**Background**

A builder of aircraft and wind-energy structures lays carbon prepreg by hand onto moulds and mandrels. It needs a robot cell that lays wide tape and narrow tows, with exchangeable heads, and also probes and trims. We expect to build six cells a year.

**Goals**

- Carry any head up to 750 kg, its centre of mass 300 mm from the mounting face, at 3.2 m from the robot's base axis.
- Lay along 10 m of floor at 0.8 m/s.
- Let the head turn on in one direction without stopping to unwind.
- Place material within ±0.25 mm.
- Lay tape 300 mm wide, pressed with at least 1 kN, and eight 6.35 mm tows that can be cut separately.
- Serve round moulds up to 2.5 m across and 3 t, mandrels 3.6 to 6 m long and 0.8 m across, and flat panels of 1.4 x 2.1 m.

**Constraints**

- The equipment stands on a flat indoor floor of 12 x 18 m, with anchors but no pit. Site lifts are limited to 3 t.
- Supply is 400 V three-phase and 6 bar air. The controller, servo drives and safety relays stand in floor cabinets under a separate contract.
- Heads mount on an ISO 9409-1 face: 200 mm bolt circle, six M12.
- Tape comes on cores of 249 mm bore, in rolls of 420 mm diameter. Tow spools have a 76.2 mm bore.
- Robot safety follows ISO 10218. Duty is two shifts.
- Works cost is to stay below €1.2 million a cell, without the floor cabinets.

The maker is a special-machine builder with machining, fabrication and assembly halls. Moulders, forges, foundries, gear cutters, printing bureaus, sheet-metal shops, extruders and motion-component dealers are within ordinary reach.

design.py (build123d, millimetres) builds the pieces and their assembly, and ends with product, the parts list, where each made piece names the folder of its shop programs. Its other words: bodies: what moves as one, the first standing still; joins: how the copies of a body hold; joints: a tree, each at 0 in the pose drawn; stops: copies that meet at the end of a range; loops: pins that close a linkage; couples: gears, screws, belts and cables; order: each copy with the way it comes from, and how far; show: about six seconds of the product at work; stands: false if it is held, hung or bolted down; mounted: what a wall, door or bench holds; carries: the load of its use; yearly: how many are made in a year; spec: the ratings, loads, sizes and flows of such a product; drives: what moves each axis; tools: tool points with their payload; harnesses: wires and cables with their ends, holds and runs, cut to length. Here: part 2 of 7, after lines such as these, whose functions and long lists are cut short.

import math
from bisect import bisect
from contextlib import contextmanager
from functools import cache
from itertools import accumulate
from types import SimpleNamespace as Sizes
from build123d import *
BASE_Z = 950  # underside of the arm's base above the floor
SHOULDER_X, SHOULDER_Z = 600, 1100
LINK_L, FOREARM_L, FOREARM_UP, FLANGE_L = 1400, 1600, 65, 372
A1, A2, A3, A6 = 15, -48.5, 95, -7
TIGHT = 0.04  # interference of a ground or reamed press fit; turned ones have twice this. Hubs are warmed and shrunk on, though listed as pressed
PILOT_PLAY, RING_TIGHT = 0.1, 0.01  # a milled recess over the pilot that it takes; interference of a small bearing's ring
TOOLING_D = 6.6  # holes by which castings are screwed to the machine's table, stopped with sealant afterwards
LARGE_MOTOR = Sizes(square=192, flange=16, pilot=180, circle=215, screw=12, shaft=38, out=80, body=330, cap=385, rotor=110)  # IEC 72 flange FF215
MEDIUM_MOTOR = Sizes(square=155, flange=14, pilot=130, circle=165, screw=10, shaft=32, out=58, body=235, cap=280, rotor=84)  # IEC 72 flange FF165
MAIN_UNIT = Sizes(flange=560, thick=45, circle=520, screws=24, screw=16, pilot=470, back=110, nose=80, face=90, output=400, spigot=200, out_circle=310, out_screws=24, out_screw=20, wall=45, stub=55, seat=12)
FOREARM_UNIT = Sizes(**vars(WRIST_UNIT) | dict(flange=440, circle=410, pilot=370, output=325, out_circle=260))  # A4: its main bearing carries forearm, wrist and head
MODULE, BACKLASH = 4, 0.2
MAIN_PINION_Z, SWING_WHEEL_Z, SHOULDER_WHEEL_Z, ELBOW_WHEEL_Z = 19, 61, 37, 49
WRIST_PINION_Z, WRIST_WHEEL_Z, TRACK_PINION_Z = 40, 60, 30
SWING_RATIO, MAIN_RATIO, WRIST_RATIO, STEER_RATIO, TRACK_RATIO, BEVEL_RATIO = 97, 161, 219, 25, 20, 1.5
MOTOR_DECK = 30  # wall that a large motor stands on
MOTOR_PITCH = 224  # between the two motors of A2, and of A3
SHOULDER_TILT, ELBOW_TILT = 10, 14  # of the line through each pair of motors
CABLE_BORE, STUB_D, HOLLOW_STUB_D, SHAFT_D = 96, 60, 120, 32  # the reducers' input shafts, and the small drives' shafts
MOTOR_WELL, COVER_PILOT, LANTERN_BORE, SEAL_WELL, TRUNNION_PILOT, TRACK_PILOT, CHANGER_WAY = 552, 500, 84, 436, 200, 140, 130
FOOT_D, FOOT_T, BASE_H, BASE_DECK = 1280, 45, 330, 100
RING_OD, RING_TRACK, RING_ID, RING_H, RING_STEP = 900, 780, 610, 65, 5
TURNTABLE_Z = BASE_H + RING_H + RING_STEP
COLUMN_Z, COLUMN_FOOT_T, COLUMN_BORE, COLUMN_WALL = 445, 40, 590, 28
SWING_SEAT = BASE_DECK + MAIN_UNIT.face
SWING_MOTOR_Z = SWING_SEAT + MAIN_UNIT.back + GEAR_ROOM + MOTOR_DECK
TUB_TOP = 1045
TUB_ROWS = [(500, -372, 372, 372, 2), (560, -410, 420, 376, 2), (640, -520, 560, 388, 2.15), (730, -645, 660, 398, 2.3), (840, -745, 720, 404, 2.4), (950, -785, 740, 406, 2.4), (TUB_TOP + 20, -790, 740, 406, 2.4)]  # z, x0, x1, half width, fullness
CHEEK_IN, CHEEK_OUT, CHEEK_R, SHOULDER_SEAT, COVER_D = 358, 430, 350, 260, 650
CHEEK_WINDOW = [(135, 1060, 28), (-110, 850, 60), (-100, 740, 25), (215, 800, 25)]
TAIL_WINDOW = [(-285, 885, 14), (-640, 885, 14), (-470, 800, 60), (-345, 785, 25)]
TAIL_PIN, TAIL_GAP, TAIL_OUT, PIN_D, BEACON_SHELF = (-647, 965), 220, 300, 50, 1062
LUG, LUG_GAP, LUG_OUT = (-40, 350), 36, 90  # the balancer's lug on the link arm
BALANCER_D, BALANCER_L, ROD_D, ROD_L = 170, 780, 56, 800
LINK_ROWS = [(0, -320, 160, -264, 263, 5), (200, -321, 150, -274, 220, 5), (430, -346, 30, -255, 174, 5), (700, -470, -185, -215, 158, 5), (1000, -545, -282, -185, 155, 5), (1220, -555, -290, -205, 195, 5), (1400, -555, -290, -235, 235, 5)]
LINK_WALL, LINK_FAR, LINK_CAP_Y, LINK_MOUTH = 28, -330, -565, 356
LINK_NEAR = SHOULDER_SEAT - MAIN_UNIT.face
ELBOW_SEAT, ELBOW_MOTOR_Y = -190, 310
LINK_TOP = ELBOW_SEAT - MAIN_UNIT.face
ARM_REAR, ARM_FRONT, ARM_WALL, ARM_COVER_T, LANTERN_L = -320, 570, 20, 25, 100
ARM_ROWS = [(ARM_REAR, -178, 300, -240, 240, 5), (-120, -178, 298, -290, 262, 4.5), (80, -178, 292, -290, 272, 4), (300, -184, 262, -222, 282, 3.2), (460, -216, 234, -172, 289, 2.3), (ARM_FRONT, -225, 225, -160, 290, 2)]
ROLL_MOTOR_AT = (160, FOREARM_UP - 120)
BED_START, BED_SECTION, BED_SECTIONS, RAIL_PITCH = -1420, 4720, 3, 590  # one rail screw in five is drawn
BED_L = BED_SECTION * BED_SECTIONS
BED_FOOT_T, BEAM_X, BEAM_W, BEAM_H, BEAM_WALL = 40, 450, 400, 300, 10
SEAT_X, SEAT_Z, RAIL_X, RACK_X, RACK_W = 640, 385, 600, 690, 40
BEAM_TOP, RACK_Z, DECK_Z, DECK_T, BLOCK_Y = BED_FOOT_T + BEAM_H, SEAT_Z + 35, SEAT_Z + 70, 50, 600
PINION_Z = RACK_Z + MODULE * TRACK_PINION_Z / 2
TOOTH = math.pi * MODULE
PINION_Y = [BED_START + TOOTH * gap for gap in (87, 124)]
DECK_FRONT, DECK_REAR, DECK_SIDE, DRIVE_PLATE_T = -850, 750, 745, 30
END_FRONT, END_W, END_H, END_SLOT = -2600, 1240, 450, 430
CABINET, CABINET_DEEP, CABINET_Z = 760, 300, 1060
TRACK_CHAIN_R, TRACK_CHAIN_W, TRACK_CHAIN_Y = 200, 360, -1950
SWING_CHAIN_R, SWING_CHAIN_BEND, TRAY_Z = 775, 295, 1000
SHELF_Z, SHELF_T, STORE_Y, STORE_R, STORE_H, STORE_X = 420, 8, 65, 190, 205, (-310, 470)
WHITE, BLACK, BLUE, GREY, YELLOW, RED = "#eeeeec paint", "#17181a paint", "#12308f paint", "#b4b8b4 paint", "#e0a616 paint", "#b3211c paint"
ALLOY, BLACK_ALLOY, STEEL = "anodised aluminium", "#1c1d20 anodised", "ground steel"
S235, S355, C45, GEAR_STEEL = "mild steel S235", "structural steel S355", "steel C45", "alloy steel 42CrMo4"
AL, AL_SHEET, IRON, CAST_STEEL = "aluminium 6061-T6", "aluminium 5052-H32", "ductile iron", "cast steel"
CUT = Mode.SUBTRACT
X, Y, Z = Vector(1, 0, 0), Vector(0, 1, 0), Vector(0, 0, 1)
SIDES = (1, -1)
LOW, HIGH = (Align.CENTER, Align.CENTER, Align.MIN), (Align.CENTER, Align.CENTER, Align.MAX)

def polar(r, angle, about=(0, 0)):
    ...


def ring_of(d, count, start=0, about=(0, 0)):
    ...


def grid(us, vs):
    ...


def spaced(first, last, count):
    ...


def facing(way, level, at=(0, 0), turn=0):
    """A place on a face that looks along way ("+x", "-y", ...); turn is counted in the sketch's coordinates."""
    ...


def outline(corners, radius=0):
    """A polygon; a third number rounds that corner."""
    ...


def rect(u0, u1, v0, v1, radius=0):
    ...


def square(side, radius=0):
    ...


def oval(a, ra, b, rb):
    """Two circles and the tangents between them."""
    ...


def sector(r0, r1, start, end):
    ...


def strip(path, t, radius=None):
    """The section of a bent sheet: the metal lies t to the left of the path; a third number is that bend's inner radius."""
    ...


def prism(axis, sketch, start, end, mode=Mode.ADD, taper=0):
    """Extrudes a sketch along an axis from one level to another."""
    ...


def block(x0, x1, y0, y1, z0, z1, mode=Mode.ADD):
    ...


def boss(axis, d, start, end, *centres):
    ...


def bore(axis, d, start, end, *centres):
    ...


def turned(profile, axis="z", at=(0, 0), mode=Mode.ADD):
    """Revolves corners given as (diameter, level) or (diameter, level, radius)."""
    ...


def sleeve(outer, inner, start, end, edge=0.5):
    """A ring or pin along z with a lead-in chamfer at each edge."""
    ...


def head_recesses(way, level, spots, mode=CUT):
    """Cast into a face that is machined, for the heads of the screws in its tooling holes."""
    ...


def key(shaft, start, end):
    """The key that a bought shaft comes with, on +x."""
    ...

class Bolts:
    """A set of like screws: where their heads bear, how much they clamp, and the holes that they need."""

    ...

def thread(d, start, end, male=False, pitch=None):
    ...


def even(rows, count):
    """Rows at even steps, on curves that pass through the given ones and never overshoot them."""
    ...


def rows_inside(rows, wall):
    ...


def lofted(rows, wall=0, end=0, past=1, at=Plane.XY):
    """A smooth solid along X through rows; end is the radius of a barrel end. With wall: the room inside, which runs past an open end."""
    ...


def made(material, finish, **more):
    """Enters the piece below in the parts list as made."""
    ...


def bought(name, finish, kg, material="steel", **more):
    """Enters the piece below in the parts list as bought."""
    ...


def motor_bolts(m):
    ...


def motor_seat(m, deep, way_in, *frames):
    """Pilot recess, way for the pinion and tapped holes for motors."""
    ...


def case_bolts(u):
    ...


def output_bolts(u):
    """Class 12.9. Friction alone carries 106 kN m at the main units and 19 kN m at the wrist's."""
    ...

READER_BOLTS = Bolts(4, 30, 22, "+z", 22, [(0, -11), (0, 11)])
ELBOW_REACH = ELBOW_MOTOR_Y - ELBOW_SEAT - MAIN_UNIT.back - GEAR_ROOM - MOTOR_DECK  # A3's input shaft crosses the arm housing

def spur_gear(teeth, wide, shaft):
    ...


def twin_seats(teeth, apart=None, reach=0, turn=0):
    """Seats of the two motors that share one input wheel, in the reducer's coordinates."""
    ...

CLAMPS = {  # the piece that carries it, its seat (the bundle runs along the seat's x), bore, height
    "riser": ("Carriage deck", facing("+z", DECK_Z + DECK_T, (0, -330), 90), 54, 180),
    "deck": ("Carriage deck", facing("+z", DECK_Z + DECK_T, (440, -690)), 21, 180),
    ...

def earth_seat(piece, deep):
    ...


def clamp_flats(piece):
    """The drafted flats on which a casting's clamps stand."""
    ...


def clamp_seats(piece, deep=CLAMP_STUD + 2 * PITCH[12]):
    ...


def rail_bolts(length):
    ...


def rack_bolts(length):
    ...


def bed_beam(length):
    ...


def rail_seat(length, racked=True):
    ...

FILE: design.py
def bed_skirt(length):
    side = BEAM_X + BEAM_W / 2
    with BuildPart() as skirt:
        prism("y", strip([(side, 310), (side, 260), (748, 170), (748, BED_FOOT_T)], 3), 0, length)
    return skirt.part


@made(S355, BLUE)
def make_bed_beam():
    return bed_beam(BED_SECTION)


@made(S355, BLUE)
def make_rail_seat():
    return rail_seat(BED_SECTION)


@made(S235, BLUE)
def make_bed_skirt():
    return bed_skirt(BED_SECTION)


@made(S235, BLUE)
def make_trough():
    with BuildPart() as floor:
        block(-245, 245, 0, BED_SECTION, BED_FOOT_T, TROUGH_Z)
        TROUGH_BOLTS.tap(through=6)
    return floor.part


@made(S355, BLUE)
def make_bed_foot():
    with BuildPart() as foot:
        block(-805, 805, -80, 80, 0, BED_FOOT_T)
        bore("z", 22, 0, BED_FOOT_T, (-778, 0), (778, 0))  # for the floor anchors
    return foot.part


@made(S235, BLUE)
def make_beam_cap():
    with BuildPart() as cap:
        prism("y", rect(6 - BEAM_W / 2, BEAM_W / 2 - 6, 6, BEAM_H - 6, 14), -10, 0)
    return cap.part


BUFFER_Z, BUFFER_L, STOP_TOP = DECK_Z + DECK_T / 2, 80, 650


@made(S355, BLUE)
def make_stop_block():
    with BuildPart() as stop:
        block(-65, 65, -80, 0, BEAM_TOP, STOP_TOP)
        bore("y", 16, -30, 0, (0, BUFFER_Z))
    return stop.part


@bought("cellular urethane buffer 125 x 80 with M16 stud", "#d9c9a0 plastic", 0.6, "TPU", threads=[thread(16, (0, 0, 0), (0, 0, -24), True)])
def make_buffer():
    with BuildPart() as buffer:
        turned([(0, -24), (16, -24), (16, 0), (125, 0), (118, BUFFER_L, 16), (0, BUFFER_L)])
    return buffer.part


TRACK_STOP_FOOT, TRACK_STOP_W, TRACK_STOP_T, TRACK_BUFFER_L, TRACK_BUFFER_X = 280, 220, 70, 106, -410
STRIKER, STRIKER_T = 140, 30


@made(S355, BLUE)
def make_track_stop():  # its foot is welded from the rail seat to the beam's inner web; above that, the guide blocks pass it when they are run on
    half = [(TRACK_STOP_FOOT / 2, BEAM_TOP), (TRACK_STOP_FOOT / 2, SEAT_Z), (TRACK_STOP_W / 2, SEAT_Z + 30), (TRACK_STOP_W / 2, STOP_TOP)]
    with BuildPart() as stop:
        prism("y", outline(half + [(-x, z) for x, z in half[::-1]]), -TRACK_STOP_T, 0)
        bore("y", 16, -30, 0, (0, BUFFER_Z))
    return stop.part


@bought("solid co-polyester profile damper 136 x 106, stroke 65, 5.9 kJ, 175 kN, with M16 stud", "black plastic", 1.2, "TPE", threads=[thread(16, (0, 0, 0), (0, 0, -24), True)])
def make_track_buffer():
    with BuildPart() as buffer:
        turned([(0, -24), (16, -24), (16, 0), (104, 0), (140, TRACK_BUFFER_L / 2, 40), (104, TRACK_BUFFER_L), (44, TRACK_BUFFER_L), (64, TRACK_BUFFER_L / 2, 40), (44, 16), (0, 16)])
    return buffer.part


GUIDE = "profile rail and roller blocks 55, long flanged, 174 kN"
BLOCK_BOLTS = Bolts(12, 70, DECK_T, "+z", DECK_Z - SEAT_Z + DECK_T, grid((-58, 58), (-47.5, 47.5)))


def rail_section(play=0):
    half = [(26.5 + play, -play), (26.5 + play, 18), (19 + play, 25), (19 + play, 32), (26.5 + play, 39), (26.5 + play, 48 + play)]
    return outline(half + [(-x, z) for x, z in half[::-1]])


def guide_rail(length):
    with BuildPart() as rail:
        prism("y", rail_section(), 0, length)
        rail_bolts(length).clear(sunk=22)
    return rail.part


@bought(GUIDE, STEEL, 230, "bearing steel")
def make_guide_rail():
    return guide_rail(BED_L)


@bought(GUIDE, STEEL, 7.5, "bearing steel", threads=BLOCK_BOLTS.threads(24))
def make_guide_block():
    with BuildPart() as runner:
        block(-50, 50, -103, 103, 11, 66)
        block(-70, 70, -80, 80, 46, DECK_Z - SEAT_Z)
        prism("y", rail_section(0.05), -103, 103, CUT)
        BLOCK_BOLTS.tap(through=24)
    return runner.part


RACK_SET = f"ground rack and pinion set, module {MODULE}, {TRACK_PINION_Z} teeth, in butted lengths"


@bought(RACK_SET, "blackened steel", 170)
def make_rack():
    pitch_z, flank = RACK_Z - SEAT_Z, math.tan(math.radians(20))
    gap = [(side * (TOOTH / 4 + up * flank), pitch_z + up) for side, up in ((-1, MODULE), (-1, -1.25 * MODULE), (1, -1.25 * MODULE), (1, MODULE))]
    teeth = [(TOOTH * k + y, z) for k in range(1, int(BED_L / TOOTH)) for y, z in gap]
    with BuildPart() as flange:
        block(-18, 0, 0, BED_L, 0, 8)
        rack_bolts(BED_L).clear()
    with BuildPart() as rack:
        prism("x", Face(Wire.make_polygon([(0, 0), (0, pitch_z + MODULE), *teeth, (BED_L, pitch_z + MODULE), (BED_L, 0)])), 0, RACK_W)
        add(flange.part)
    return rack.part


@bought(RACK_SET, STEEL, 2.6)
def make_track_pinion():
    return spur_gear(TRACK_PINION_Z, RACK_W, 60)


# ---- Carriage
BLOCKS = [Pos(x, y, SEAT_Z) for x, y in grid((-RAIL_X, RAIL_X), (-BLOCK_Y, BLOCK_Y))]
BASE_POSE = Pos(0, 0, BASE_Z) * Rot(0, 0, 180 + A1)
BASE_BOLTS = Bolts(20, 80, FOOT_T, "+z", FOOT_T, [polar(603, quarter + a) for quarter in (0, 90, 180, 270) for a in (-20, 0, 20)])
DRIVE_X = DECK_SIDE + DRIVE_PLATE_T
DRIVE_PLATE_BOLTS = Bolts(16, 55, DRIVE_PLATE_T, "+x", DRIVE_X, [(y, BUFFER_Z) for y in (-475, -135, -55, 285)])
TRACK_BOXES = [facing("+x", DRIVE_X, (y, PINION_Z), turn) for y, turn in zip(PINION_Y, (180, 0))]
TRACK_BOX_BOLTS = Bolts(12, 45, 20, "+z", 20, grid((-88, 88), (-88, 88)))
TRACK_MOTOR = facing("+x", 260, (0, 125))
GREASER_SEATS = [facing("+z", 640, (DRIVE_X - DRIVE_PLATE_T / 2, y)) for y in (-300, 60)]
RISER_D, RISER_RING_T = 1100, 40
CABINET_BOLTS = Bolts(10, 30, 2, "-y", DECK_FRONT - 2, grid((-300, 300), (730, 950)))
TRAY_ARMS = (125, 180, 235)
CHAIN_POST = polar(685, -37)
STRIKERS = [Pos(TRACK_BUFFER_X, y, BUFFER_Z) for y in (DECK_FRONT + STRIKER_T / 2, DECK_REAR - STRIKER_T / 2)]


@made(S355, BLACK)
def make_carriage_deck():
    with BuildPart() as deck:
        prism("z", rect(-700, DECK_SIDE, DECK_FRONT, DECK_REAR, 30), DECK_Z, DECK_Z + DECK_T)
        for y in PINION_Y:
            prism("z", rect(RACK_X - 12, DECK_SIDE + 30, y - 80, y + 80, 12), DECK_Z, DECK_Z + DECK_T, CUT)
        for y in (DECK_FRONT, DECK_REAR):
            prism("z", rect(TRACK_BUFFER_X - STRIKER / 2 - 2, TRACK_BUFFER_X + STRIKER / 2 + 2, y - STRIKER_T, y + STRIKER_T, 2), DECK_Z, DECK_Z + DECK_T, CUT)
        BLOCK_BOLTS.at(*BLOCKS).clear()
        DRIVE_PLATE_BOLTS.tap()
        TOW_BOLTS.clear()
        clamp_seats("Carriage deck")
        earth_seat("Carriage deck", 10)
    return deck.part


@made(S355, BLACK)
def make_striker():  # let into the deck's edge; it meets the buffer's whole face
    with BuildPart() as plate:
        Box(STRIKER, STRIKER_T, STRIKER)
    return plate.part


@made(S355, BLACK)
def make_riser():
    with BuildPart() as drum:
        boss("z", RISER_D, DECK_Z + DECK_T, BASE_Z - RISER_RING_T)
        bore("z", RISER_D - 40, DECK_Z, BASE_Z)
        prism("z", sector(RISER_D / 2 - 30, RISER_D, 256, 284), DECK_Z, 790, CUT)  # way for the cables
    return drum.part


@made(S355, BLACK)
def make_riser_ring():
    with BuildPart() as ring:
        boss("z", FOOT_D, -RISER_RING_T, 0)
        bore("z", RISER_D - 100, -RISER_RING_T, 0)
        BASE_BOLTS.tap(through=RISER_RING_T)
    return ring.part


@made(S355, BLACK)
def make_riser_gusset():
    r, low, high = RISER_D / 2, DECK_Z + DECK_T, BASE_Z - RISER_RING_T
    with BuildPart() as gusset:
        prism("y", outline([(r, low), (r + 200, low), (r + 200, low + 40), (r + 30, high), (r, high)]), -10, 10)
    return gusset.part


@made(S355, BLACK)
def make_tray_arm():
    r, top = RISER_D / 2, TRAY_Z - 4
    with BuildPart() as bracket:
        prism("y", outline([(r, 720), (840, 940), (840, top), (690, top), (690, 880, 20), (r, 880)]), -5, 5)
    return bracket.part


TRAY_SPAN, TRAY_R = (105, 300), 845


@made(S235, "stainless steel")
def make_tray_floor():
    with BuildPart() as floor:
        prism("z", sector(690, TRAY_R + 3, *TRAY_SPAN), TRAY_Z - 4, TRAY_Z)
    return floor.part


@made(S235, BLACK)
def make_tray_rim():
    with BuildPart() as rim:
        prism("z", sector(TRAY_R, TRAY_R + 3, *TRAY_SPAN), TRAY_Z, TRAY_Z + 60)
    return rim.part


@made(S235, BLACK)
def make_chain_post():  # keeps the chain off the base
    with BuildPart() as post:
        boss("z", 45, DECK_Z + DECK_T, 1585)
        bore("z", 39, DECK_Z, 1585)
    return post.part


@made(S355, BLACK)
def make_cabinet_post():
    with BuildPart() as post:
        block(-30, 30, DECK_FRONT, DECK_FRONT + 40, DECK_Z + DECK_T, 985)
        bore("y", 10, DECK_FRONT, DECK_FRONT + 40, (0, 730), (0, 950))
    return post.part


@made(S355, BLACK)
def make_drive_plate():
    with BuildPart() as plate:
        prism("x", rect(-510, 320, 360, 640, 20), DECK_SIDE, DRIVE_X)
        bore("x", TRACK_PILOT, DECK_SIDE, DRIVE_X, *[(y, PINION_Z) for y in PINION_Y])
        DRIVE_PLATE_BOLTS.clear()
        TRACK_BOX_BOLTS.at(*TRACK_BOXES).tap(through=DRIVE_PLATE_T)
        stud_holes(12, *GREASER_SEATS)
    return plate.part


TRACK_BOX = f"right-angle planetary gearbox 220, {TRACK_RATIO}:1, 900 N m"


@bought(TRACK_BOX, "#2a3f9e paint", 32, threads=motor_bolts(MEDIUM_MOTOR).at(TRACK_MOTOR).threads())
def make_track_gearbox():
    with BuildPart() as case:
        prism("z", square(216, 20), 0, 20)
        turned([(0, -16), (TRACK_PILOT - 0.1, -16), (TRACK_PILOT - 0.1, 0), (190, 0), (190, 215, 24), (110, 215), (104, 226), (0, 226)])
        turned([(0, 0), (150, 0), (150, 140), (168, 146), (168, 180), (140, 190), (140, 232), (0, 232)], "x", (0, 125))
        prism("x", rect(-82, 82, 43, 207, 12), 230, 260)
        motor_socket(TRACK_MOTOR)
        bore("z", 70.1, -16, 160)
        bore("x", 30.1, 0, 200, (0, 125))
        TRACK_BOX_BOLTS.clear()
    return case.part


@bought(TRACK_BOX, STEEL, 7)
def make_track_gearbox_output():
    tip = RACK_X - DRIVE_X
    with BuildPart() as shaft:
        sleeve(60, 0, tip, 0, 1)
        boss("z", 70, tip + RACK_W, 159.8)
        key(STUB_D, tip + 3, tip + RACK_W - 3)
    return shaft.part


@bought(TRACK_BOX, STEEL, 1.4)
def make_track_gearbox_input():
    with BuildPart() as shaft:
        add(input_hub())
        turned([(0, -224.7), (30, -224.7), (30, -69.8), (50, -69.8), (50, -62), (0, -62)])
    return shaft.part


@bought("automatic grease cartridge 125 ml with M12 stud", "#cfd3cc plastic", 0.4, "PA6", threads=[thread(12, (0, 0, 0), (0, 0, -16), True)])
def make_greaser():
    with BuildPart() as cartridge:
        turned([(0, -16), (12, -16), (12, 0), (26, 0), (26, 20), (70, 45), (70, 120), (76, 122), (76, 175, 8), (0, 175)])
    return cartridge.part


# ---- Cabinet on the carriage: the cables from the track end here, and the arm's begin
CABINET_FRONT = DECK_FRONT - CABINET_DEEP
DOOR_BOLTS = Bolts(8, 20, 2, "-y", CABINET_FRONT - 2, grid((-352, 352), (CABINET_Z - 290, CABINET_Z + 290)))
BULKHEADS = {"X1": (-70, 735), "X2": (0, 735), "X3": (70, 735), "X4": (200, 735)}
STOP_SEAT = facing("-y", CABINET_FRONT - 2, (-20, CABINET_Z + 130))


@bought("sheet steel enclosure 760 x 760 x 300, IP65", GREY, 32, threads=DOOR_BOLTS.threads(20))
def make_cabinet():
    with BuildPart() as box:
        prism("y", Pos(0, CABINET_Z) * square(CABINET, 4), CABINET_FRONT, DECK_FRONT)
        prism("y", Pos(0, CABINET_Z) * square(CABINET - 4), CABINET_FRONT + 20, DECK_FRONT - 2, CUT)
        prism("y", Pos(0, CABINET_Z) * square(CABINET - 90, 10), CABINET_FRONT, CABINET_FRONT + 20, CUT)
        for x, z in BULKHEADS.values():
            block(x - 22, x + 22, DECK_FRONT, DECK_FRONT + 12, z - 45, z + 45)
        CABINET_BOLTS.clear()
        DOOR_BOLTS.tap(through=20)
    return box.part


@made(S235, GREY)
def make_cabinet_door():
    with BuildPart() as door:
        prism("y", Pos(0, CABINET_Z) * square(CABINET - 10, 6), CABINET_FRONT - 2, CABINET_FRONT)
        bore("y", 22.3, CABINET_FRONT - 2, CABINET_FRONT, (STOP_SEAT.position.X, STOP_SEAT.position.Z))
        DOOR_BOLTS.clear()
    return door.part


PANEL_THREAD = [thread(22, (0, 0, 0), (0, 0, -28), True, 1.5)]


@bought("ring nut M22 x 1.5", "black plastic", 0.005, "PA6", threads=[thread(22, (0, 0, 0), (0, 0, -8), pitch=1.5)])
def make_panel_nut():
    with BuildPart() as nut:
        prism("z", outline(ring_of(32, 8)), -8, 0)
        bore("z", 22, -8, 0)
    return nut.part


STOP_BUTTON = "emergency stop button 22 mm, twist release, 2 NC 24 V 2 A, with yellow collar"


@bought(STOP_BUTTON, "#e6c217 plastic", 0.06, "PA6", threads=PANEL_THREAD)
def make_stop_collar():
    with BuildPart() as collar:
        turned([(0, -42), (22, -42), (22, 0), (76, 0), (74, 4), (32, 6), (30, 16), (16, 16), (16, 0), (0, 0)])
    return collar.part


@bought(STOP_BUTTON, "#c0281e plastic", 0.02, "PA6")
def make_stop_button():
    with BuildPart() as button:
        turned([(0, 0), (16, 0), (16, 22), (40, 22), (40, 34, 8), (0, 36)])
    return button.part


# ---- End housing with its outlets
OUTLETS = {"Red outlet": -527, "Blue outlet": -320, "Twin outlet": 325, "Fused outlet": 485}
OUTLET_Z = 310
OUTLET_BOLTS = Bolts(4, 12, 6, "+z", 6, [(-30, 34), (30, -34)])


@made(S235, BLUE)
def make_end_hood():
    half = (END_W - END_SLOT) / 4
    with BuildPart() as hood:
        prism("y", strip([(half, 0), (half, END_H), (-half, END_H), (-half, END_H - 80)], 4), 0, BED_START - 10 - END_FRONT - 4)
    return hood.part


@made(S235, BLUE)
def make_end_panel():
    x, slot = END_W / 2, END_SLOT / 2
    with BuildPart() as panel:
        prism("y", outline([(-x, 0), (x, 0), (x, END_H, 10), (slot, END_H, 10), (slot, END_H - 80, 5), (-slot, END_H - 80, 5), (-slot, END_H, 10), (-x, END_H, 10)]), END_FRONT, END_FRONT + 4)
        bore("y", 25, END_FRONT, END_FRONT + 4, *[(at, OUTLET_Z) for at in OUTLETS.values()])
        OUTLET_BOLTS.at(*[facing("-y", END_FRONT, (at, OUTLET_Z)) for at in OUTLETS.values()]).tap(through=4)
        earth_seat("End panel", 4)
    return panel.part


def outlet_box(wide, high, deep):
    prism("z", rect(-wide / 2, wide / 2, -high / 2, high / 2, 8), 0, deep)
    OUTLET_BOLTS.clear(sunk=deep)


def switched_outlet():
    with BuildPart() as outlet:
        outlet_box(155, 110, 70)
        boss("z", 56, 70, 76, (40, 6))
        block(34, 46, -20, 32, 76, 94)
        bore("z", 50, 50, 70, (-40, -8))
    return outlet.part


def outlet_lid():
    with BuildPart() as lid:
        turned([(0, 50), (50, 50), (50, 70), (62, 70), (62, 104), (72, 104), (70, 114, 4), (0, 116)], at=(-40, -8))
        block(-54, -26, 18, 28, 92, 112)
    return lid.part


@bought("switched outlet IEC 60309 400 V 16 A", "#dcdcd8 plastic", 0.8, "PC")
def make_red_outlet():
    return switched_outlet()


@bought("switched outlet IEC 60309 400 V 16 A", "#c0283a plastic", 0.1, "PC")
def make_red_outlet_lid():
    return outlet_lid()


@bought("switched outlet IEC 60309 230 V 16 A", "#dcdcd8 plastic", 0.8, "PC")
def make_blue_outlet():
    return switched_outlet()


@bought("switched outlet IEC 60309 230 V 16 A", "#1f5fc0 plastic", 0.1, "PC")
def make_blue_outlet_lid():
    return outlet_lid()


@bought("metal-clad twin outlet BS 1363 230 V 13 A", GREY, 0.5)
def make_twin_outlet():
    with BuildPart() as outlet:
        outlet_box(146, 88, 45)
        for x in (-42, 42):
            block(x / 4 - 6, x / 4 + 6, 8, 30, 45, 50)
            for u, v in ((0, 10), (-11, -12), (11, -12)):
                block(x + u - 3.5, x + u + 3.5, v - 3, v + 3, 28, 45, CUT)
    return outlet.part


@bought("metal-clad fused outlet BS 1363 230 V 13 A", GREY, 0.3)
def make_fused_outlet():
    with BuildPart() as outlet:
        outlet_box(88, 88, 45)
        block(-24, 24, -20, 20, 45, 49)
    return outlet.part


# ---- Energy chains: each is drawn as the run that lies still and the run that travels
TRACK_CHAIN = "energy chain 360 x 60, bend radius 170"
SWING_CHAIN = "circular energy chain 110 x 70, bend radius 295"
TROUGH_Z, LINK_PITCH = BED_FOOT_T + 6, 91
CHAIN_RUN, CHAIN_BEND = Pos(0, TRACK_CHAIN_Y - 60, TROUGH_Z), Pos(0, TRACK_CHAIN_Y, TROUGH_Z + 4.1 + TRACK_CHAIN_R)
CHAIN_LINKS, CHAIN_GRIP = 66, -1350
CHAIN_END = CHAIN_RUN.position.Y + CHAIN_LINKS * LINK_PITCH
TRUNK_D = 22  # the chain bends them on 7.7 diameters
CHAIN_WAYS = [(x, TRUNK_D if x else 16) for x in spaced(-150, 150, 7)]
TROUGH_BOLTS = Bolts(6, 10, 4, "+z", TROUGH_Z + 4, grid((-222, 222), (650,)))
TOW_BOLTS = Bolts(8, 70, DECK_T, "+z", DECK_Z + DECK_T, grid((-175, 175), (DECK_FRONT + 70,)))
SWING_CHAIN_SEAT = facing("-x", -610, (0, TRAY_Z + 38 + 2 * SWING_CHAIN_BEND - BASE_Z))
SWING_CHAIN_BOLT = Bolts(12, 35, 17, "+z", 17).at(BASE_POSE * SWING_CHAIN_SEAT)


def strain_relief(y, z):
    block(-TRACK_CHAIN_W / 2 - 5, TRACK_CHAIN_W / 2 + 5, y - 15, y + 15, z - 30, z + 26)
    for x, d in CHAIN_WAYS:
        bore("y", d, y - 15, y + 15, (x, z))


@bought(TRACK_CHAIN, "black plastic", 24, "PA6-GF30")
def make_track_chain():
    half, links = TRACK_CHAIN_W / 2, CHAIN_LINKS
    with BuildPart() as chain:
        block(-half - 20, half + 20, 0, links * LINK_PITCH, 0, 60)
        block(-half - 10, half + 10, 0, links * LINK_PITCH, 4, 60, CUT)
        block(-half - 55, half + 55, (links - 1) * LINK_PITCH, links * LINK_PITCH, 0, 4)
        strain_relief(links * LINK_PITCH - 15, 34)
        TROUGH_BOLTS.at(CHAIN_RUN.inverse() * Pos(0, BED_START + BED_SECTION, 0)).clear()
        with Locations(*[(0, LINK_PITCH * (k + 0.5), 0) for k in range(links)]):
            Box(2 * half, LINK_PITCH - 30, 20, mode=CUT)
    return chain.part


@bought(TRACK_CHAIN, "black plastic", 8, "PA6-GF30", threads=TOW_BOLTS.at(CHAIN_BEND.inverse()).threads())
def make_track_chain_bend():
    half, r, reach = TRACK_CHAIN_W / 2, TRACK_CHAIN_R, DECK_FRONT + 120 - TRACK_CHAIN_Y
    bars = [*(Rot(a, 0, 0) for a in range(15, 180, 30)), *(Pos(0, y, 0) for y in range(40, CHAIN_GRIP - TRACK_CHAIN_Y - 40, LINK_PITCH))]
    with BuildPart() as chain:
        for side in SIDES:
            prism("x", sector(r - 60, r, 90, 270), side * half, side * (half + 9.9))
            block(side * half, side * (half + 9.9), 0, reach, r - 60, r)
        with Locations(*[bar * Pos(0, 0, level) for bar in bars for level in (r - 4, r - 56)]):
            Box(2 * half + 4, 26, 5)
        block(-half - 9.9, half + 9.9, reach - 100, reach, r - 60, DECK_Z - CHAIN_BEND.position.Z)
        strain_relief(CHAIN_GRIP - TRACK_CHAIN_Y, r - 30)
        TOW_BOLTS.at(CHAIN_BEND.inverse()).tap()
    return chain.part


SWING_BEND_AT = 240  # where the chain turns over, in degrees round A1


def swing_chain_link(travel):
    """The place of a link, by its distance along the chain from the top of the bend; the upper run is positive."""
    turn = min(max(-travel / SWING_CHAIN_BEND, 0), math.pi)
    along = max(travel, 0) - SWING_CHAIN_BEND * math.sin(turn) + max(-travel - math.pi * SWING_CHAIN_BEND, 0)
    level = TRAY_Z + 38 + SWING_CHAIN_BEND * (1 + math.cos(turn))
    return Rot(0, 0, SWING_BEND_AT + math.degrees(along / SWING_CHAIN_R)) * Pos(SWING_CHAIN_R, 0, level) * Rot(math.degrees(turn), 0, 0)


@bought(SWING_CHAIN, "black plastic", 11, "PA6-GF30")
def make_swing_chain():
    with BuildPart() as chain:
        for k in (0, 1):
            with BuildPart(mode=Mode.PRIVATE) as link:
                Box(110 - 5 * k, LINK_PITCH + 12, 70 - 4 * k)
                Box(92 - 5 * k, LINK_PITCH + 12, 54, mode=CUT)
                with Locations((0, 40, 0), (0, -40, 0)):
                    Box(92 - 5 * k, 44, 70, mode=CUT)
            add([swing_chain_link(LINK_PITCH * n) * link.part for n in range(k - 14, 21, 2)])
        with Locations(BASE_POSE * SWING_CHAIN_SEAT):  # driver
            Cylinder(19, SWING_CHAIN_R - 50 + SWING_CHAIN_SEAT.position.X, align=LOW)
        SWING_CHAIN_BOLT.clear(sunk=240)
    return chain.part


# ======================================================================== base and A1
SWING_UNIT = facing("-z", SWING_SEAT, turn=90)
SWING_MOTORS = [SWING_UNIT * seat for seat in twin_seats(SWING_WHEEL_Z)]
RING_BOLTS = Bolts(16, 90, RING_H, "+z", BASE_H + RING_H, ring_of(860, 24, 7.5))
COLUMN_BOLTS = Bolts(16, 110, COLUMN_Z + COLUMN_FOOT_T - TURNTABLE_Z, "+z", COLUMN_Z + COLUMN_FOOT_T, ring_of(644, 20, 9))
SWING_READER = Rot(0, 0, 120) * Pos(RING_TRACK / 2 + 22, 0, BASE_H + RING_H)
PINION_WAY = 92


@cache
def base_outside():
    with BuildPart() as skin:
        turned([(0, 0), (FOOT_D, 0), (FOOT_D - 4, FOOT_T, 8), (1130, FOOT_T, 14), (1010, 270, 70), (930, 300, 12), (924, BASE_H), (0, BASE_H)])
        for spot in ring_of(1500, 4, 45):  # arched hollows between the four buttresses
            turned([(0, FOOT_T + 12), (470, FOOT_T + 12, 20), (520, BASE_H), (0, BASE_H)], at=spot, mode=CUT)
    return skin.part


@cache
def base_room():
    with BuildPart() as room:
        turned([(0, BASE_DECK), (440, BASE_DECK), (470, BASE_DECK - 10), (950, BASE_DECK - 10, 30), (900, 255, 30), (796, 275), (796, BASE_H + 1), (0, BASE_H + 1)])
        turned([(0, -1), (1040, -1), (1000, BASE_DECK - MAIN_UNIT.wall, 20), (0, BASE_DECK - MAIN_UNIT.wall)])
    return room.part


@made(IRON, BLACK)
def make_base():
    with BuildPart() as base:
        add(base_outside())
        add(base_room(), mode=CUT)
        bore("z", MAIN_UNIT.spigot + PILOT_PLAY, 0, BASE_DECK)
        BASE_BOLTS.clear()
        RING_BOLTS.tap()
        output_bolts(MAIN_UNIT).at(SWING_UNIT).clear()
    return base.part


SLEWING_RING = "crossed roller slewing bearing 610 x 900 x 70, sealed, 190 kN m"


@bought(SLEWING_RING, "blackened steel", 76, threads=READER_BOLTS.at(Pos(0, 0, -BASE_H) * SWING_READER).threads())
def make_slewing_ring_outer():
    with BuildPart() as ring:
        turned([(RING_TRACK + 0.2, 0), (RING_OD, 0), (RING_OD, RING_H, 3), (RING_TRACK + 0.2, RING_H), (RING_TRACK + 0.2, 50), (RING_TRACK + 30.2, 35), (RING_TRACK + 0.2, 20)])
        RING_BOLTS.at(Pos(0, 0, -BASE_H)).clear()
        READER_BOLTS.at(Pos(0, 0, -BASE_H) * SWING_READER).tap()
    return ring.part


@bought(SLEWING_RING, STEEL, 92, threads=COLUMN_BOLTS.at(Pos(0, 0, -BASE_H)).threads())
def make_slewing_ring_inner():
    with BuildPart() as ring:
        turned([(RING_ID, RING_STEP), (RING_TRACK, RING_STEP), (RING_TRACK, 20), (RING_TRACK + 30, 35), (RING_TRACK, 50), (RING_TRACK, RING_H + RING_STEP), (RING_ID, RING_H + RING_STEP)])
        COLUMN_BOLTS.at(Pos(0, 0, -BASE_H)).tap()
    return ring.part


@cache
def turntable_outside():
    with BuildPart() as skin:
        turned([(0, SWING_SEAT), (584, SWING_SEAT), (596, TURNTABLE_Z - 14), (RING_ID - 0.1, TURNTABLE_Z - 4), (RING_ID - 0.1, TURNTABLE_Z), (RING_TRACK, TURNTABLE_Z), (RING_TRACK, COLUMN_Z), (0, COLUMN_Z)])
    return skin.part

@cache
def turntable_room():
    with BuildPart() as room:
        turned([(0, SWING_SEAT + 25), (476, SWING_SEAT + 25), (476, SWING_MOTOR_Z - MOTOR_DECK, 12), (0, SWING_MOTOR_Z - MOTOR_DECK)])
    return room.part


@made(IRON, WHITE)
def make_turntable():  # A1's gear case under the column
    with BuildPart() as table:
        add(turntable_outside())
        add(turntable_room(), mode=CUT)
        bore("z", MAIN_UNIT.pilot + PILOT_PLAY, SWING_SEAT, SWING_SEAT + 26)
        bore("z", MOTOR_WELL, SWING_MOTOR_Z, COLUMN_Z)
        bore("z", CABLE_BORE, SWING_SEAT, COLUMN_Z)
        motor_seat(LARGE_MOTOR, MOTOR_DECK, PINION_WAY, *SWING_MOTORS)
        case_bolts(MAIN_UNIT).at(SWING_UNIT).tap()
        COLUMN_BOLTS.clear()
        clamp_seats("Turntable")
    return table.part


@made(AL, "aluminium")
def make_cable_tube():  # keeps the cables off A1's input shaft and the grease off the cables
    with BuildPart() as tube:
        turned([(86, -290), (CABLE_BORE - 2, -290), (CABLE_BORE - 1, -289), (CABLE_BORE - 1, -32), (CABLE_BORE + 0.15, -30), (CABLE_BORE + 0.15, 0), (108, 0), (108, 8), (92, 8), (86, 5)])
    return tube.part


# ======================================================================== column and A2
SHOULDER = (SHOULDER_X, SHOULDER_Z)
SHOULDER_UNIT = facing("-y", SHOULDER_SEAT, SHOULDER, 180 + SHOULDER_TILT)
SHOULDER_MOTORS = [SHOULDER_UNIT * seat for seat in twin_seats(SHOULDER_WHEEL_Z, turn=180)]
NEAR_COVER, FAR_COVER = facing("+y", CHEEK_OUT, SHOULDER, SHOULDER_TILT), facing("-y", -CHEEK_OUT, SHOULDER)
COVER_BOLTS = Bolts(16, 45, 22, "+z", 22, ring_of(596, 24, 7.5))
OIL_PLUGS = [(135, -180), (-229, -36), (-229, 36), (95, 205)]
UPRIGHT = Plane((0, 0, 0), x_dir=Z, z_dir=Y)
COLUMN_TOOLING = [(240, 920), (190, 1180), (10, 1075)]
CHEEK_TOP = SHOULDER_Z + CHEEK_R - 12
EYE_SEAT = facing("+z", CHEEK_TOP, (SHOULDER_X, 384))
SLOT = [(-290, 800), (-60, 800, 60), (0, 690, 60), (250, 690, 60), (420, 735, 60), (620, 735), (660, 660), (1060, 660), (1060, 1540), (-290, 1540)]  # the fork in which the link arm swings


def tub(wall=0):
    return lofted([(z, x0, x1, -half, half, n) for z, x0, x1, half, n in TUB_ROWS], wall, past=15, at=UPRIGHT)


def cheek_outline():
    top, chin = polar(CHEEK_R, 112, SHOULDER), polar(CHEEK_R, -58, SHOULDER)
    with BuildSketch() as cheek:
        with BuildLine():
            nose = ThreePointArc(chin, polar(CHEEK_R, 20, SHOULDER), top)
            TangentArc(top, (-300, 560), tangent=nose % 1)
            Polyline((-300, 560), (chin[0] - (chin[1] - 560) / math.tan(math.radians(32)), 560), chin)
        make_face()
    return cheek.sketch


def column_windows(side, mode=CUT):
    prism("y", outline(CHEEK_WINDOW), side * CHEEK_OUT, side * 300, mode, taper=6)
    prism("y", outline(TAIL_WINDOW), side * CHEEK_OUT, side * 120, mode, taper=1.5)


@cache
def column_outside():
    with BuildPart() as cheeks:
        prism("y", cheek_outline(), 0, CHEEK_OUT - 6, taper=1.2)
        fillet(cheeks.faces().sort_by(Axis.Y)[-1].edges().sort_by(Axis.Z)[1:], 22)
        mirror(about=Plane.XZ)
        turned([(0, 575), (690, 575), (1000, 680, 300), (1800, 790), (2200, 1000), (2200, 1600), (0, 1600)], mode=Mode.INTERSECT)  # the cheeks grow out of the waist
    with BuildPart() as skin:
        add(tub())
        prism("x", outline([(0, TUB_TOP + 10), (450, TUB_TOP - 6), (450, 1200), (-450, 1200), (-450, TUB_TOP - 6)]), -900, 900, CUT)
        add(cheeks.part)
        prism("y", rect(TAIL_PIN[0] - 110, TAIL_PIN[0], TAIL_PIN[1], BEACON_SHELF, 10), 0, -280, taper=1.2)
        turned([(0, COLUMN_Z), (772, COLUMN_Z), (772, 535, 12), (700, 560), (0, 560)])
        turned([(0, -TAIL_OUT), (210, -TAIL_OUT, 22), (236, 0), (210, TAIL_OUT, 22), (0, TAIL_OUT)], "y", TAIL_PIN)
        for side in SIDES:
            turned([(0, side * 400), (COVER_D - 2, side * 400), (COVER_D - 4, side * CHEEK_OUT), (0, side * CHEEK_OUT)], "y", SHOULDER)
            turned([(0, side * (TAIL_OUT - 14)), (104, side * (TAIL_OUT - 14)), (124, side * (TAIL_OUT + 20)), (0, side * (TAIL_OUT + 20))], "y", TAIL_PIN, CUT)
            column_windows(side)
        clamp_flats("Column")
        block(0, 1000, -CHEEK_OUT, CHEEK_OUT, CHEEK_TOP, CHEEK_TOP + 20, CUT)  # seats the lifting eye
        with Locations(SWING_CHAIN_SEAT):
            Cone(34, 20, 60, align=HIGH)
    return skin.part


@cache
def column_room():
    with BuildPart() as room:
        add(tub(COLUMN_WALL))
        prism("y", outline(SLOT), -CHEEK_IN, CHEEK_IN)
        boss("z", 690, COLUMN_Z + COLUMN_FOOT_T, 620)
        prism("y", rect(TAIL_PIN[0] - 130, -280, TUB_TOP + 12, 1200), -TAIL_GAP, TAIL_GAP)
        prism("y", oval(TAIL_PIN, 62, (TAIL_PIN[0], 1120), 62), -TAIL_GAP, TAIL_GAP)
        turned([(0, SHOULDER_SEAT), (562, SHOULDER_SEAT), (590, SHOULDER_SEAT + 14), (610, CHEEK_OUT), (0, CHEEK_OUT)], "y", SHOULDER, CUT)
        for side in SIDES:
            bore("y", 200, side * TAIL_GAP, side * CHEEK_OUT, TAIL_PIN)
            prism("z", outline([(555, side * CHEEK_IN), (630, side * 215), (700, side * 215), (700, side * CHEEK_IN)]), 705, 740)  # blunts the fork's lip
        bore("y", 640, -CHEEK_IN, -CHEEK_OUT, SHOULDER)
    return room.part


BEACON_SEAT = facing("+z", BEACON_SHELF - 5, (TAIL_PIN[0] - 80, -255))


@made(IRON, WHITE)
def make_column():
    with BuildPart() as column:
        add(column_outside())
        add(column_room(), mode=CUT)
        bore("z", COLUMN_BORE, COLUMN_Z, COLUMN_Z + COLUMN_FOOT_T + 1)
        bore("y", MAIN_UNIT.pilot + PILOT_PLAY, SHOULDER_SEAT - 1, CHEEK_OUT, SHOULDER)
        bore("y", COVER_PILOT + PILOT_PLAY, SHOULDER_SEAT + 55, CHEEK_OUT, SHOULDER)
        bore("y", COVER_PILOT + PILOT_PLAY, -CHEEK_OUT, 1 - CHEEK_IN, SHOULDER)
        bore("y", PIN_D, -TAIL_OUT, TAIL_OUT, TAIL_PIN)
        COLUMN_BOLTS.clear()
        COVER_BOLTS.at(NEAR_COVER, FAR_COVER).tap()
        case_bolts(MAIN_UNIT).at(SHOULDER_UNIT).tap()
        stud_holes(24, EYE_SEAT)
        stud_holes(12, BEACON_SEAT, SWING_CHAIN_SEAT)
        clamp_seats("Column")
        bore("y", TOOLING_D, -CHEEK_OUT, CHEEK_OUT, *COLUMN_TOOLING)
        bore("z", TOOLING_D, 500, 700, *grid((-430, 440), (-50, 50)))  # these also drain it
    return column.part


def stud_holes(size, *seats):
    """Tapped holes for things that are screwed in by their own studs."""
    Bolts(size, 1.5 * size, 0, places=seats).tap()


@made(S355, WHITE)
def make_shoulder_cover():
    with BuildPart() as cover:
        turned([(0, 0), (486, 0), (486, -6), (COVER_PILOT - 0.1, -6), (COVER_PILOT - 0.1, 0), (COVER_D, 0), (COVER_D, 22), (550, 22), (550, MOTOR_DECK), (0, MOTOR_DECK)])
        motor_seat(LARGE_MOTOR, MOTOR_DECK, PINION_WAY, *[Pos(side * MOTOR_PITCH / 2, 0, MOTOR_DECK) for side in SIDES])
        COVER_BOLTS.clear()
        bore("z", 20, -6, MOTOR_DECK, *OIL_PLUGS)
    return cover.part


@bought("screw plug M20 with sealing ring", "blackened steel", 0.07, threads=[thread(20, (0, 0, 0), (0, 0, -16), True)])
def make_oil_plug():
    with BuildPart() as plug:
        turned([(0, -16), (20, -16), (20, 0), (36, 0), (36, 9, 2), (0, 9)])
        prism("z", outline(ring_of(11.5, 6)), 2, 9, CUT)
    return plug.part


TRUNNION_L = CHEEK_OUT + LINK_FAR + 56


@cache
def shoulder_trunnion_outside():
    with BuildPart() as skin:
        turned([(230, -TRUNNION_L), (300, -TRUNNION_L), (300, 56 - TRUNNION_L), (326, 56 - TRUNNION_L), (340, -12, 12), (COVER_PILOT - 0.1, -12), (COVER_PILOT - 0.1, 0), (COVER_D, 0), (COVER_D - 1, 22), (260, 22, 20), (240, 0)])
    return skin.part


@made(IRON, WHITE)
def make_shoulder_trunnion():  # on the far cheek; the cables pass through it
    with BuildPart() as trunnion:
        add(shoulder_trunnion_outside())
        COVER_BOLTS.clear()
    return trunnion.part


@bought("lifting eye bolt M24 DIN 580", RED, 0.9, threads=[thread(24, (0, 0, 0), (0, 0, -36), True)])
def make_lifting_eye():
    with BuildPart() as eye:
        turned([(0, -36), (24, -36), (24, 0), (48, 0), (48, 26), (30, 40), (0, 40)])
        with Locations(Pos(0, 0, 72) * Rot(90, 40, 0)):
            Torus(35, 10)
    return eye.part


BEACON = "signal tower 24 V 0.1 A, amber, on a pole with an M12 stud and M12 socket"


@bought(BEACON, "black plastic", 0.5, "PC", threads=[thread(12, (0, 0, 0), (0, 0, -16), True)])
def make_beacon():
    with BuildPart() as pole:
        turned([(0, -16), (12, -16), (12, 0), (34, 0), (34, 60), (25, 66), (25, 130), (62, 150), (62, 170), (20, 170), (20, 280), (62, 280), (54, 305), (64, 325), (64, 335), (0, 335)])
        boss("x", 14, 0, 28, (0, 42))
    return pole.part


@bought(BEACON, "#ffae1a plastic", 0.15, "PC")
def make_beacon_lens():
    with BuildPart() as lens:
        sleeve(68, 20, 170, 280, 3)
    return lens.part


BALANCER = "hydropneumatic counterbalance cylinder 125/56 x 500, 110 bar, with two accumulators and gauge"


@bought(BALANCER, BLACK, 150)
def make_balancer():
    with BuildPart() as unit:
        turned([(0, -62), (BALANCER_D - 30, -62), (BALANCER_D, -30), (BALANCER_D, 600), (BALANCER_D + 16, 606), (BALANCER_D + 16, BALANCER_L - 30, 8), (110, BALANCER_L), (ROD_D + 0.1, BALANCER_L),
                (ROD_D + 0.1, 700), (125.1, 700), (125.1, 70), (0, 70)], "x")
        boss("y", 100, 0.5 - TAIL_GAP, TAIL_GAP - 0.5)
        for side in SIDES:
            turned([(0, 175), (60, 175), (60, 195), (176, 195, 55), (176, 590, 60), (50, 590), (50, 640), (0, 640)], "x", (side * 112, 128))
        for x in (270, 490):  # straps
            prism("x", oval((-112, 128), 92, (112, 128), 92), x, x + 24)
        prism("x", rect(-145, 145, 76, 165, 12), 630, 690)  # valve block
        boss("y", 30, 60, 140, (640, 30))
        bore("y", PIN_D + 0.1, -TAIL_GAP, TAIL_GAP)
        bore("x", 125.1, 70, 700)
    return unit.part


@bought(BALANCER, "stainless steel", 0.3)
def make_balancer_gauge():
    with BuildPart() as gauge:
        turned([(0, 140), (66, 140), (70, 170), (60, 170), (60, 167), (0, 167)], "y", (640, 30))
    return gauge.part


@bought(BALANCER, "chrome", 22)
def make_balancer_rod():
    with BuildPart() as rod:
        turned([(0, -ROD_L), (125, -ROD_L), (125, 60 - ROD_L), (ROD_D, 60 - ROD_L), (ROD_D, -30), (0, -30)], "x")
        boss("y", 108, 0.5 - LUG_GAP, LUG_GAP - 0.5)
        bore("y", PIN_D + 0.1, -LUG_GAP, LUG_GAP)
    return rod.part


def pivot_pin(half):
    with BuildPart() as pin:
        sleeve(PIN_D + TIGHT, 0, -half, half, 1)
        bore("z", 12, half - 24, half)  # thread for the puller
    return pin.part


@made(GEAR_STEEL, "steel")
def make_tail_pin():
    return pivot_pin(TAIL_OUT - 14)


@made(GEAR_STEEL, "steel")
def make_lug_pin():
    return pivot_pin(LUG_OUT - 10)


# ======================================================================== link arm
ELBOW = (LINK_L, 0)
LINK_POSE, ARM_POSE = Pos(SHOULDER_X, 0, SHOULDER_Z) * Rot(0, A2, 0), Pos(LINK_L, 0, 0) * Rot(0, A3, 0)
ELBOW_UNIT = facing("-y", ELBOW_SEAT, turn=ELBOW_TILT)
CAP_SEAT = facing("-y", LINK_CAP_Y, ELBOW)
CAP_BOLTS = Bolts(8, 20, 6, "+z", 6, ring_of(384, 6))
PORT_SEAT = Pos(425, 22, 0) * Rot(0, 0, -36) * facing("+y", 0)  # hand hole in the near face
PORT_D = 150
PORT_HOLE = (0, -55)
ELBOW_READER_AT, ELBOW_READER_Y = (LINK_L - 272, 0), LINK_TOP - 12
ELBOW_READER = facing("+y", ELBOW_READER_Y, ELBOW_READER_AT)
LINK_TOOLING = [(800, -60), (800, 60), (1040, 0)]


@cache
def link_outside():
    with BuildPart() as skin:
        add(lofted(LINK_ROWS))
        turned([(0, LINK_FAR), (480, LINK_FAR), (536, LINK_FAR + 50, 30), (536, LINK_NEAR - 50, 30), (440, LINK_NEAR), (0, LINK_NEAR)], "y")
        turned([(0, LINK_CAP_Y), (420, LINK_CAP_Y), (480, LINK_CAP_Y + 50, 40), (490, LINK_TOP - 8), (480, LINK_TOP), (0, LINK_TOP)], "y", ELBOW)
        with BuildPart() as lug:
            prism("y", oval((0, 110), 150, LUG, 62), -LUG_OUT - 10, LUG_OUT + 10)
            prism("x", outline([(-LUG_OUT - 6, 150), (LUG_OUT + 6, 150), (LUG_OUT - 10, 420), (10 - LUG_OUT, 420)]), -200, 200, Mode.INTERSECT)
    return skin.part


@cache
def link_room():
    with BuildPart() as room:
        for x, y0, y1, z0, z1, _ in even(rows_inside(LINK_ROWS, LINK_WALL), 12):
            with BuildSketch(Plane.YZ.offset(x)) as core:
                add(rect(y0, y1, z0, z1))
                chamfer(core.vertices(), 0.1 * (y1 - y0 + z1 - z0))
        loft(ruled=True)
        boss("y", 470, LINK_FAR + 40, LINK_NEAR - 56)
        boss("y", 410, LINK_CAP_Y + 50, LINK_TOP - 30, ELBOW)
        bore("y", 420, LINK_NEAR - MAIN_UNIT.wall, LINK_NEAR)
        bore("y", 500, LINK_FAR, LINK_FAR + 75)
        bore("y", 430, LINK_TOP - MAIN_UNIT.wall, LINK_TOP, ELBOW)
        boss("y", 390, LINK_FAR - 1, LINK_NEAR - MAIN_UNIT.wall)
        boss("y", LINK_MOUTH, LINK_CAP_Y - 1, LINK_TOP - MAIN_UNIT.wall, ELBOW)
        with Locations(PORT_SEAT):
            Cylinder(PORT_D / 2, 60, align=HIGH)
        with Locations(CLAMPS["link"][1]):
            Cone(13, 19, 24, align=LOW)
    return room.part


@cache
def lug_gap():
    with BuildPart() as gap:
        prism("y", sector(270, 480, 65, 150), -LUG_GAP, LUG_GAP)
    return gap.part


@made(CAST_STEEL, WHITE)
def make_link_arm():
    with BuildPart() as link:
        add(link_outside())
        add(link_room(), mode=CUT)
        add(lug_gap(), mode=CUT)
        with Locations(PORT_SEAT):
            Cylinder(PORT_D / 2 + 16, 60, align=LOW, mode=CUT)
        bore("y", 420, LINK_FAR, LINK_FAR + 56)
        bore("y", MAIN_UNIT.spigot + PILOT_PLAY, 0, LINK_NEAR)
        bore("y", MAIN_UNIT.spigot + PILOT_PLAY, LINK_CAP_Y, LINK_TOP, ELBOW)
        bore("y", PIN_D, -LUG_OUT - 10, LUG_OUT + 10, LUG)
        output_bolts(MAIN_UNIT).at(LINK_POSE.inverse() * SHOULDER_UNIT, ARM_POSE * ELBOW_UNIT).clear()
        CAP_BOLTS.at(CAP_SEAT).tap()
        bore("y", 46, ELBOW_READER_Y, LINK_TOP, ELBOW_READER_AT)
        READER_BOLTS.at(ELBOW_READER).tap()
        clamp_seats("Link arm")
        bore("y", TOOLING_D, LINK_CAP_Y, 0, *LINK_TOOLING)
    return link.part


@made("ABS", "black plastic")
def make_port_cap():
    with BuildPart() as cap:
        turned([(0, -14), (PORT_D - 3, -14), (PORT_D - 0.4, -11), (PORT_D - 0.4, 0), (PORT_D + 28, 0), (PORT_D + 28, 8), (PORT_D + 18, 12), (0, 12)])
        prism("z", oval(PORT_HOLE, 6, (0, -PORT_D), 6), -14, 12, CUT)
    return cap.part


@made(S235, WHITE)
def make_link_cap():  # on the far side of the elbow
    with BuildPart() as cap:
        boss("z", 416, 0, 6)
        bore("z", 63, 0, 6)
        CAP_BOLTS.clear()
    return cap.part


# ======================================================================== arm housing with A3, and the drives of A4 and A5
ELBOW_MOTORS = [ELBOW_UNIT * seat for seat in twin_seats(ELBOW_WHEEL_Z, MOTOR_PITCH, ELBOW_REACH, 180)]
ROLL_AXIS = (0, FOREARM_UP)
ROLL_UNIT = facing("+x", ARM_FRONT, ROLL_AXIS, -90)
ARM_BACK = ARM_REAR - ARM_COVER_T
ROLL_MOTOR, LANTERN_SEAT = facing("-x", ARM_BACK, ROLL_MOTOR_AT, 180), facing("-x", ARM_BACK, ROLL_AXIS, 180)
ARM_COVER_BOLTS = Bolts(10, 30, 14, "-x", ARM_REAR - 14, [(-125, 165), (20, 218), (215, 160), (272, 45), (235, -165), (40, -200), (-120, -150), (-156, 10)])
LANTERN_BOLTS = Bolts(8, 110, LANTERN_L - 9, "+z", LANTERN_L - 9, ring_of(146, 4))
SADDLE_BOLTS = Bolts(12, 30, SHELF_T, "+y", ELBOW_MOTOR_Y + SHELF_T, [(245, 110), (245, 170), (120, 190)])
ARM_TOOLING, NOSE_TOOLING = [(340, z) for z in (-50, 20, 90, 160)], [polar(199, a, ROLL_AXIS) for a in (-23, -36, -53, -61)]
ELBOW_NIPPLE, ROLL_NIPPLE = polar(MODULE * ELBOW_WHEEL_Z / 2, 90 + ELBOW_TILT), polar(MODULE * WRIST_WHEEL_Z / 2, 15, ROLL_AXIS)  # over each wheel's teeth
SIDEWAYS = Plane((0, 0, 0), x_dir=X, z_dir=Y)
ELBOW_PAD = [(-168, -235, 30), (262, -128, 30), (285, 205, 30), (80, 225, 30), (-228, 5, 30)]


def arm_body(wall=0):
    return lofted([(x, -z1, -z0, y0, y1, n) for x, y0, y1, z0, z1, n in ARM_ROWS], wall, past=-26, at=SIDEWAYS)


def gear_window():
    return oval(ROLL_AXIS, 131, ROLL_MOTOR_AT, 91)


@cache
def arm_outside():
    with BuildPart() as skin:
        add(arm_body())
        turned([(0, ELBOW_SEAT), (584, ELBOW_SEAT), (600, 0), (500, 60), (0, 60)], "y")
        prism("y", outline(ELBOW_PAD), ELBOW_MOTOR_Y, 60, taper=-4)
        clamp_flats("Arm housing")
    return skin.part


@cache
def arm_room():
    with BuildPart() as room:
        add(arm_body(ARM_WALL))
        bore("y", 570, ELBOW_SEAT - 30, ELBOW_SEAT + 38)
        turned([(0, ELBOW_SEAT + 38), (546, ELBOW_SEAT + 38), (558, -8), (470, 44), (0, 44)], "y")
        prism("y", outline(ELBOW_PAD), ELBOW_MOTOR_Y - MOTOR_DECK - 10, ELBOW_MOTOR_Y, CUT)
        boss("y", 476, ELBOW_SEAT + 25, ELBOW_SEAT + MAIN_UNIT.back + 8)
        prism("y", Rot(0, 0, ELBOW_TILT) * outline([(-200, -168), (200, -168), (200, 15), (70, 110), (-70, 110), (-200, 15)], 16), 190, ELBOW_MOTOR_Y - MOTOR_DECK)
        prism("x", gear_window(), ARM_REAR - 1, ARM_REAR + 60)
        boss("x", FOREARM_UNIT.pilot + 6, ARM_FRONT - 80, ARM_FRONT - 24, ROLL_AXIS)
    return room.part


@made(CAST_STEEL, WHITE)
def make_arm_housing():
    with BuildPart() as arm:
        add(arm_outside())
        add(arm_room(), mode=CUT)
        bore("y", MAIN_UNIT.pilot + PILOT_PLAY, ELBOW_SEAT, ELBOW_SEAT + 26)
        bore("x", FOREARM_UNIT.pilot + PILOT_PLAY, ARM_FRONT - 25, ARM_FRONT, ROLL_AXIS)
        bore("y", 35, 200, ELBOW_MOTOR_Y)
        bore("y", 8, ELBOW_MOTOR_Y - MOTOR_DECK, ELBOW_MOTOR_Y, ELBOW_NIPPLE)
        motor_seat(LARGE_MOTOR, MOTOR_DECK, PINION_WAY, *ELBOW_MOTORS)
        case_bolts(MAIN_UNIT).at(ELBOW_UNIT).tap()
        case_bolts(FOREARM_UNIT).at(ROLL_UNIT).tap()
        ARM_COVER_BOLTS.tap()
        SADDLE_BOLTS.tap()
        clamp_seats("Arm housing", 30)
        bore("y", TOOLING_D, -ELBOW_MOTOR_Y, ELBOW_MOTOR_Y, *ARM_TOOLING)
        head_recesses("+x", ARM_FRONT, NOSE_TOOLING)
        bore("x", TOOLING_D, 520, ARM_FRONT, *NOSE_TOOLING)
    return arm.part
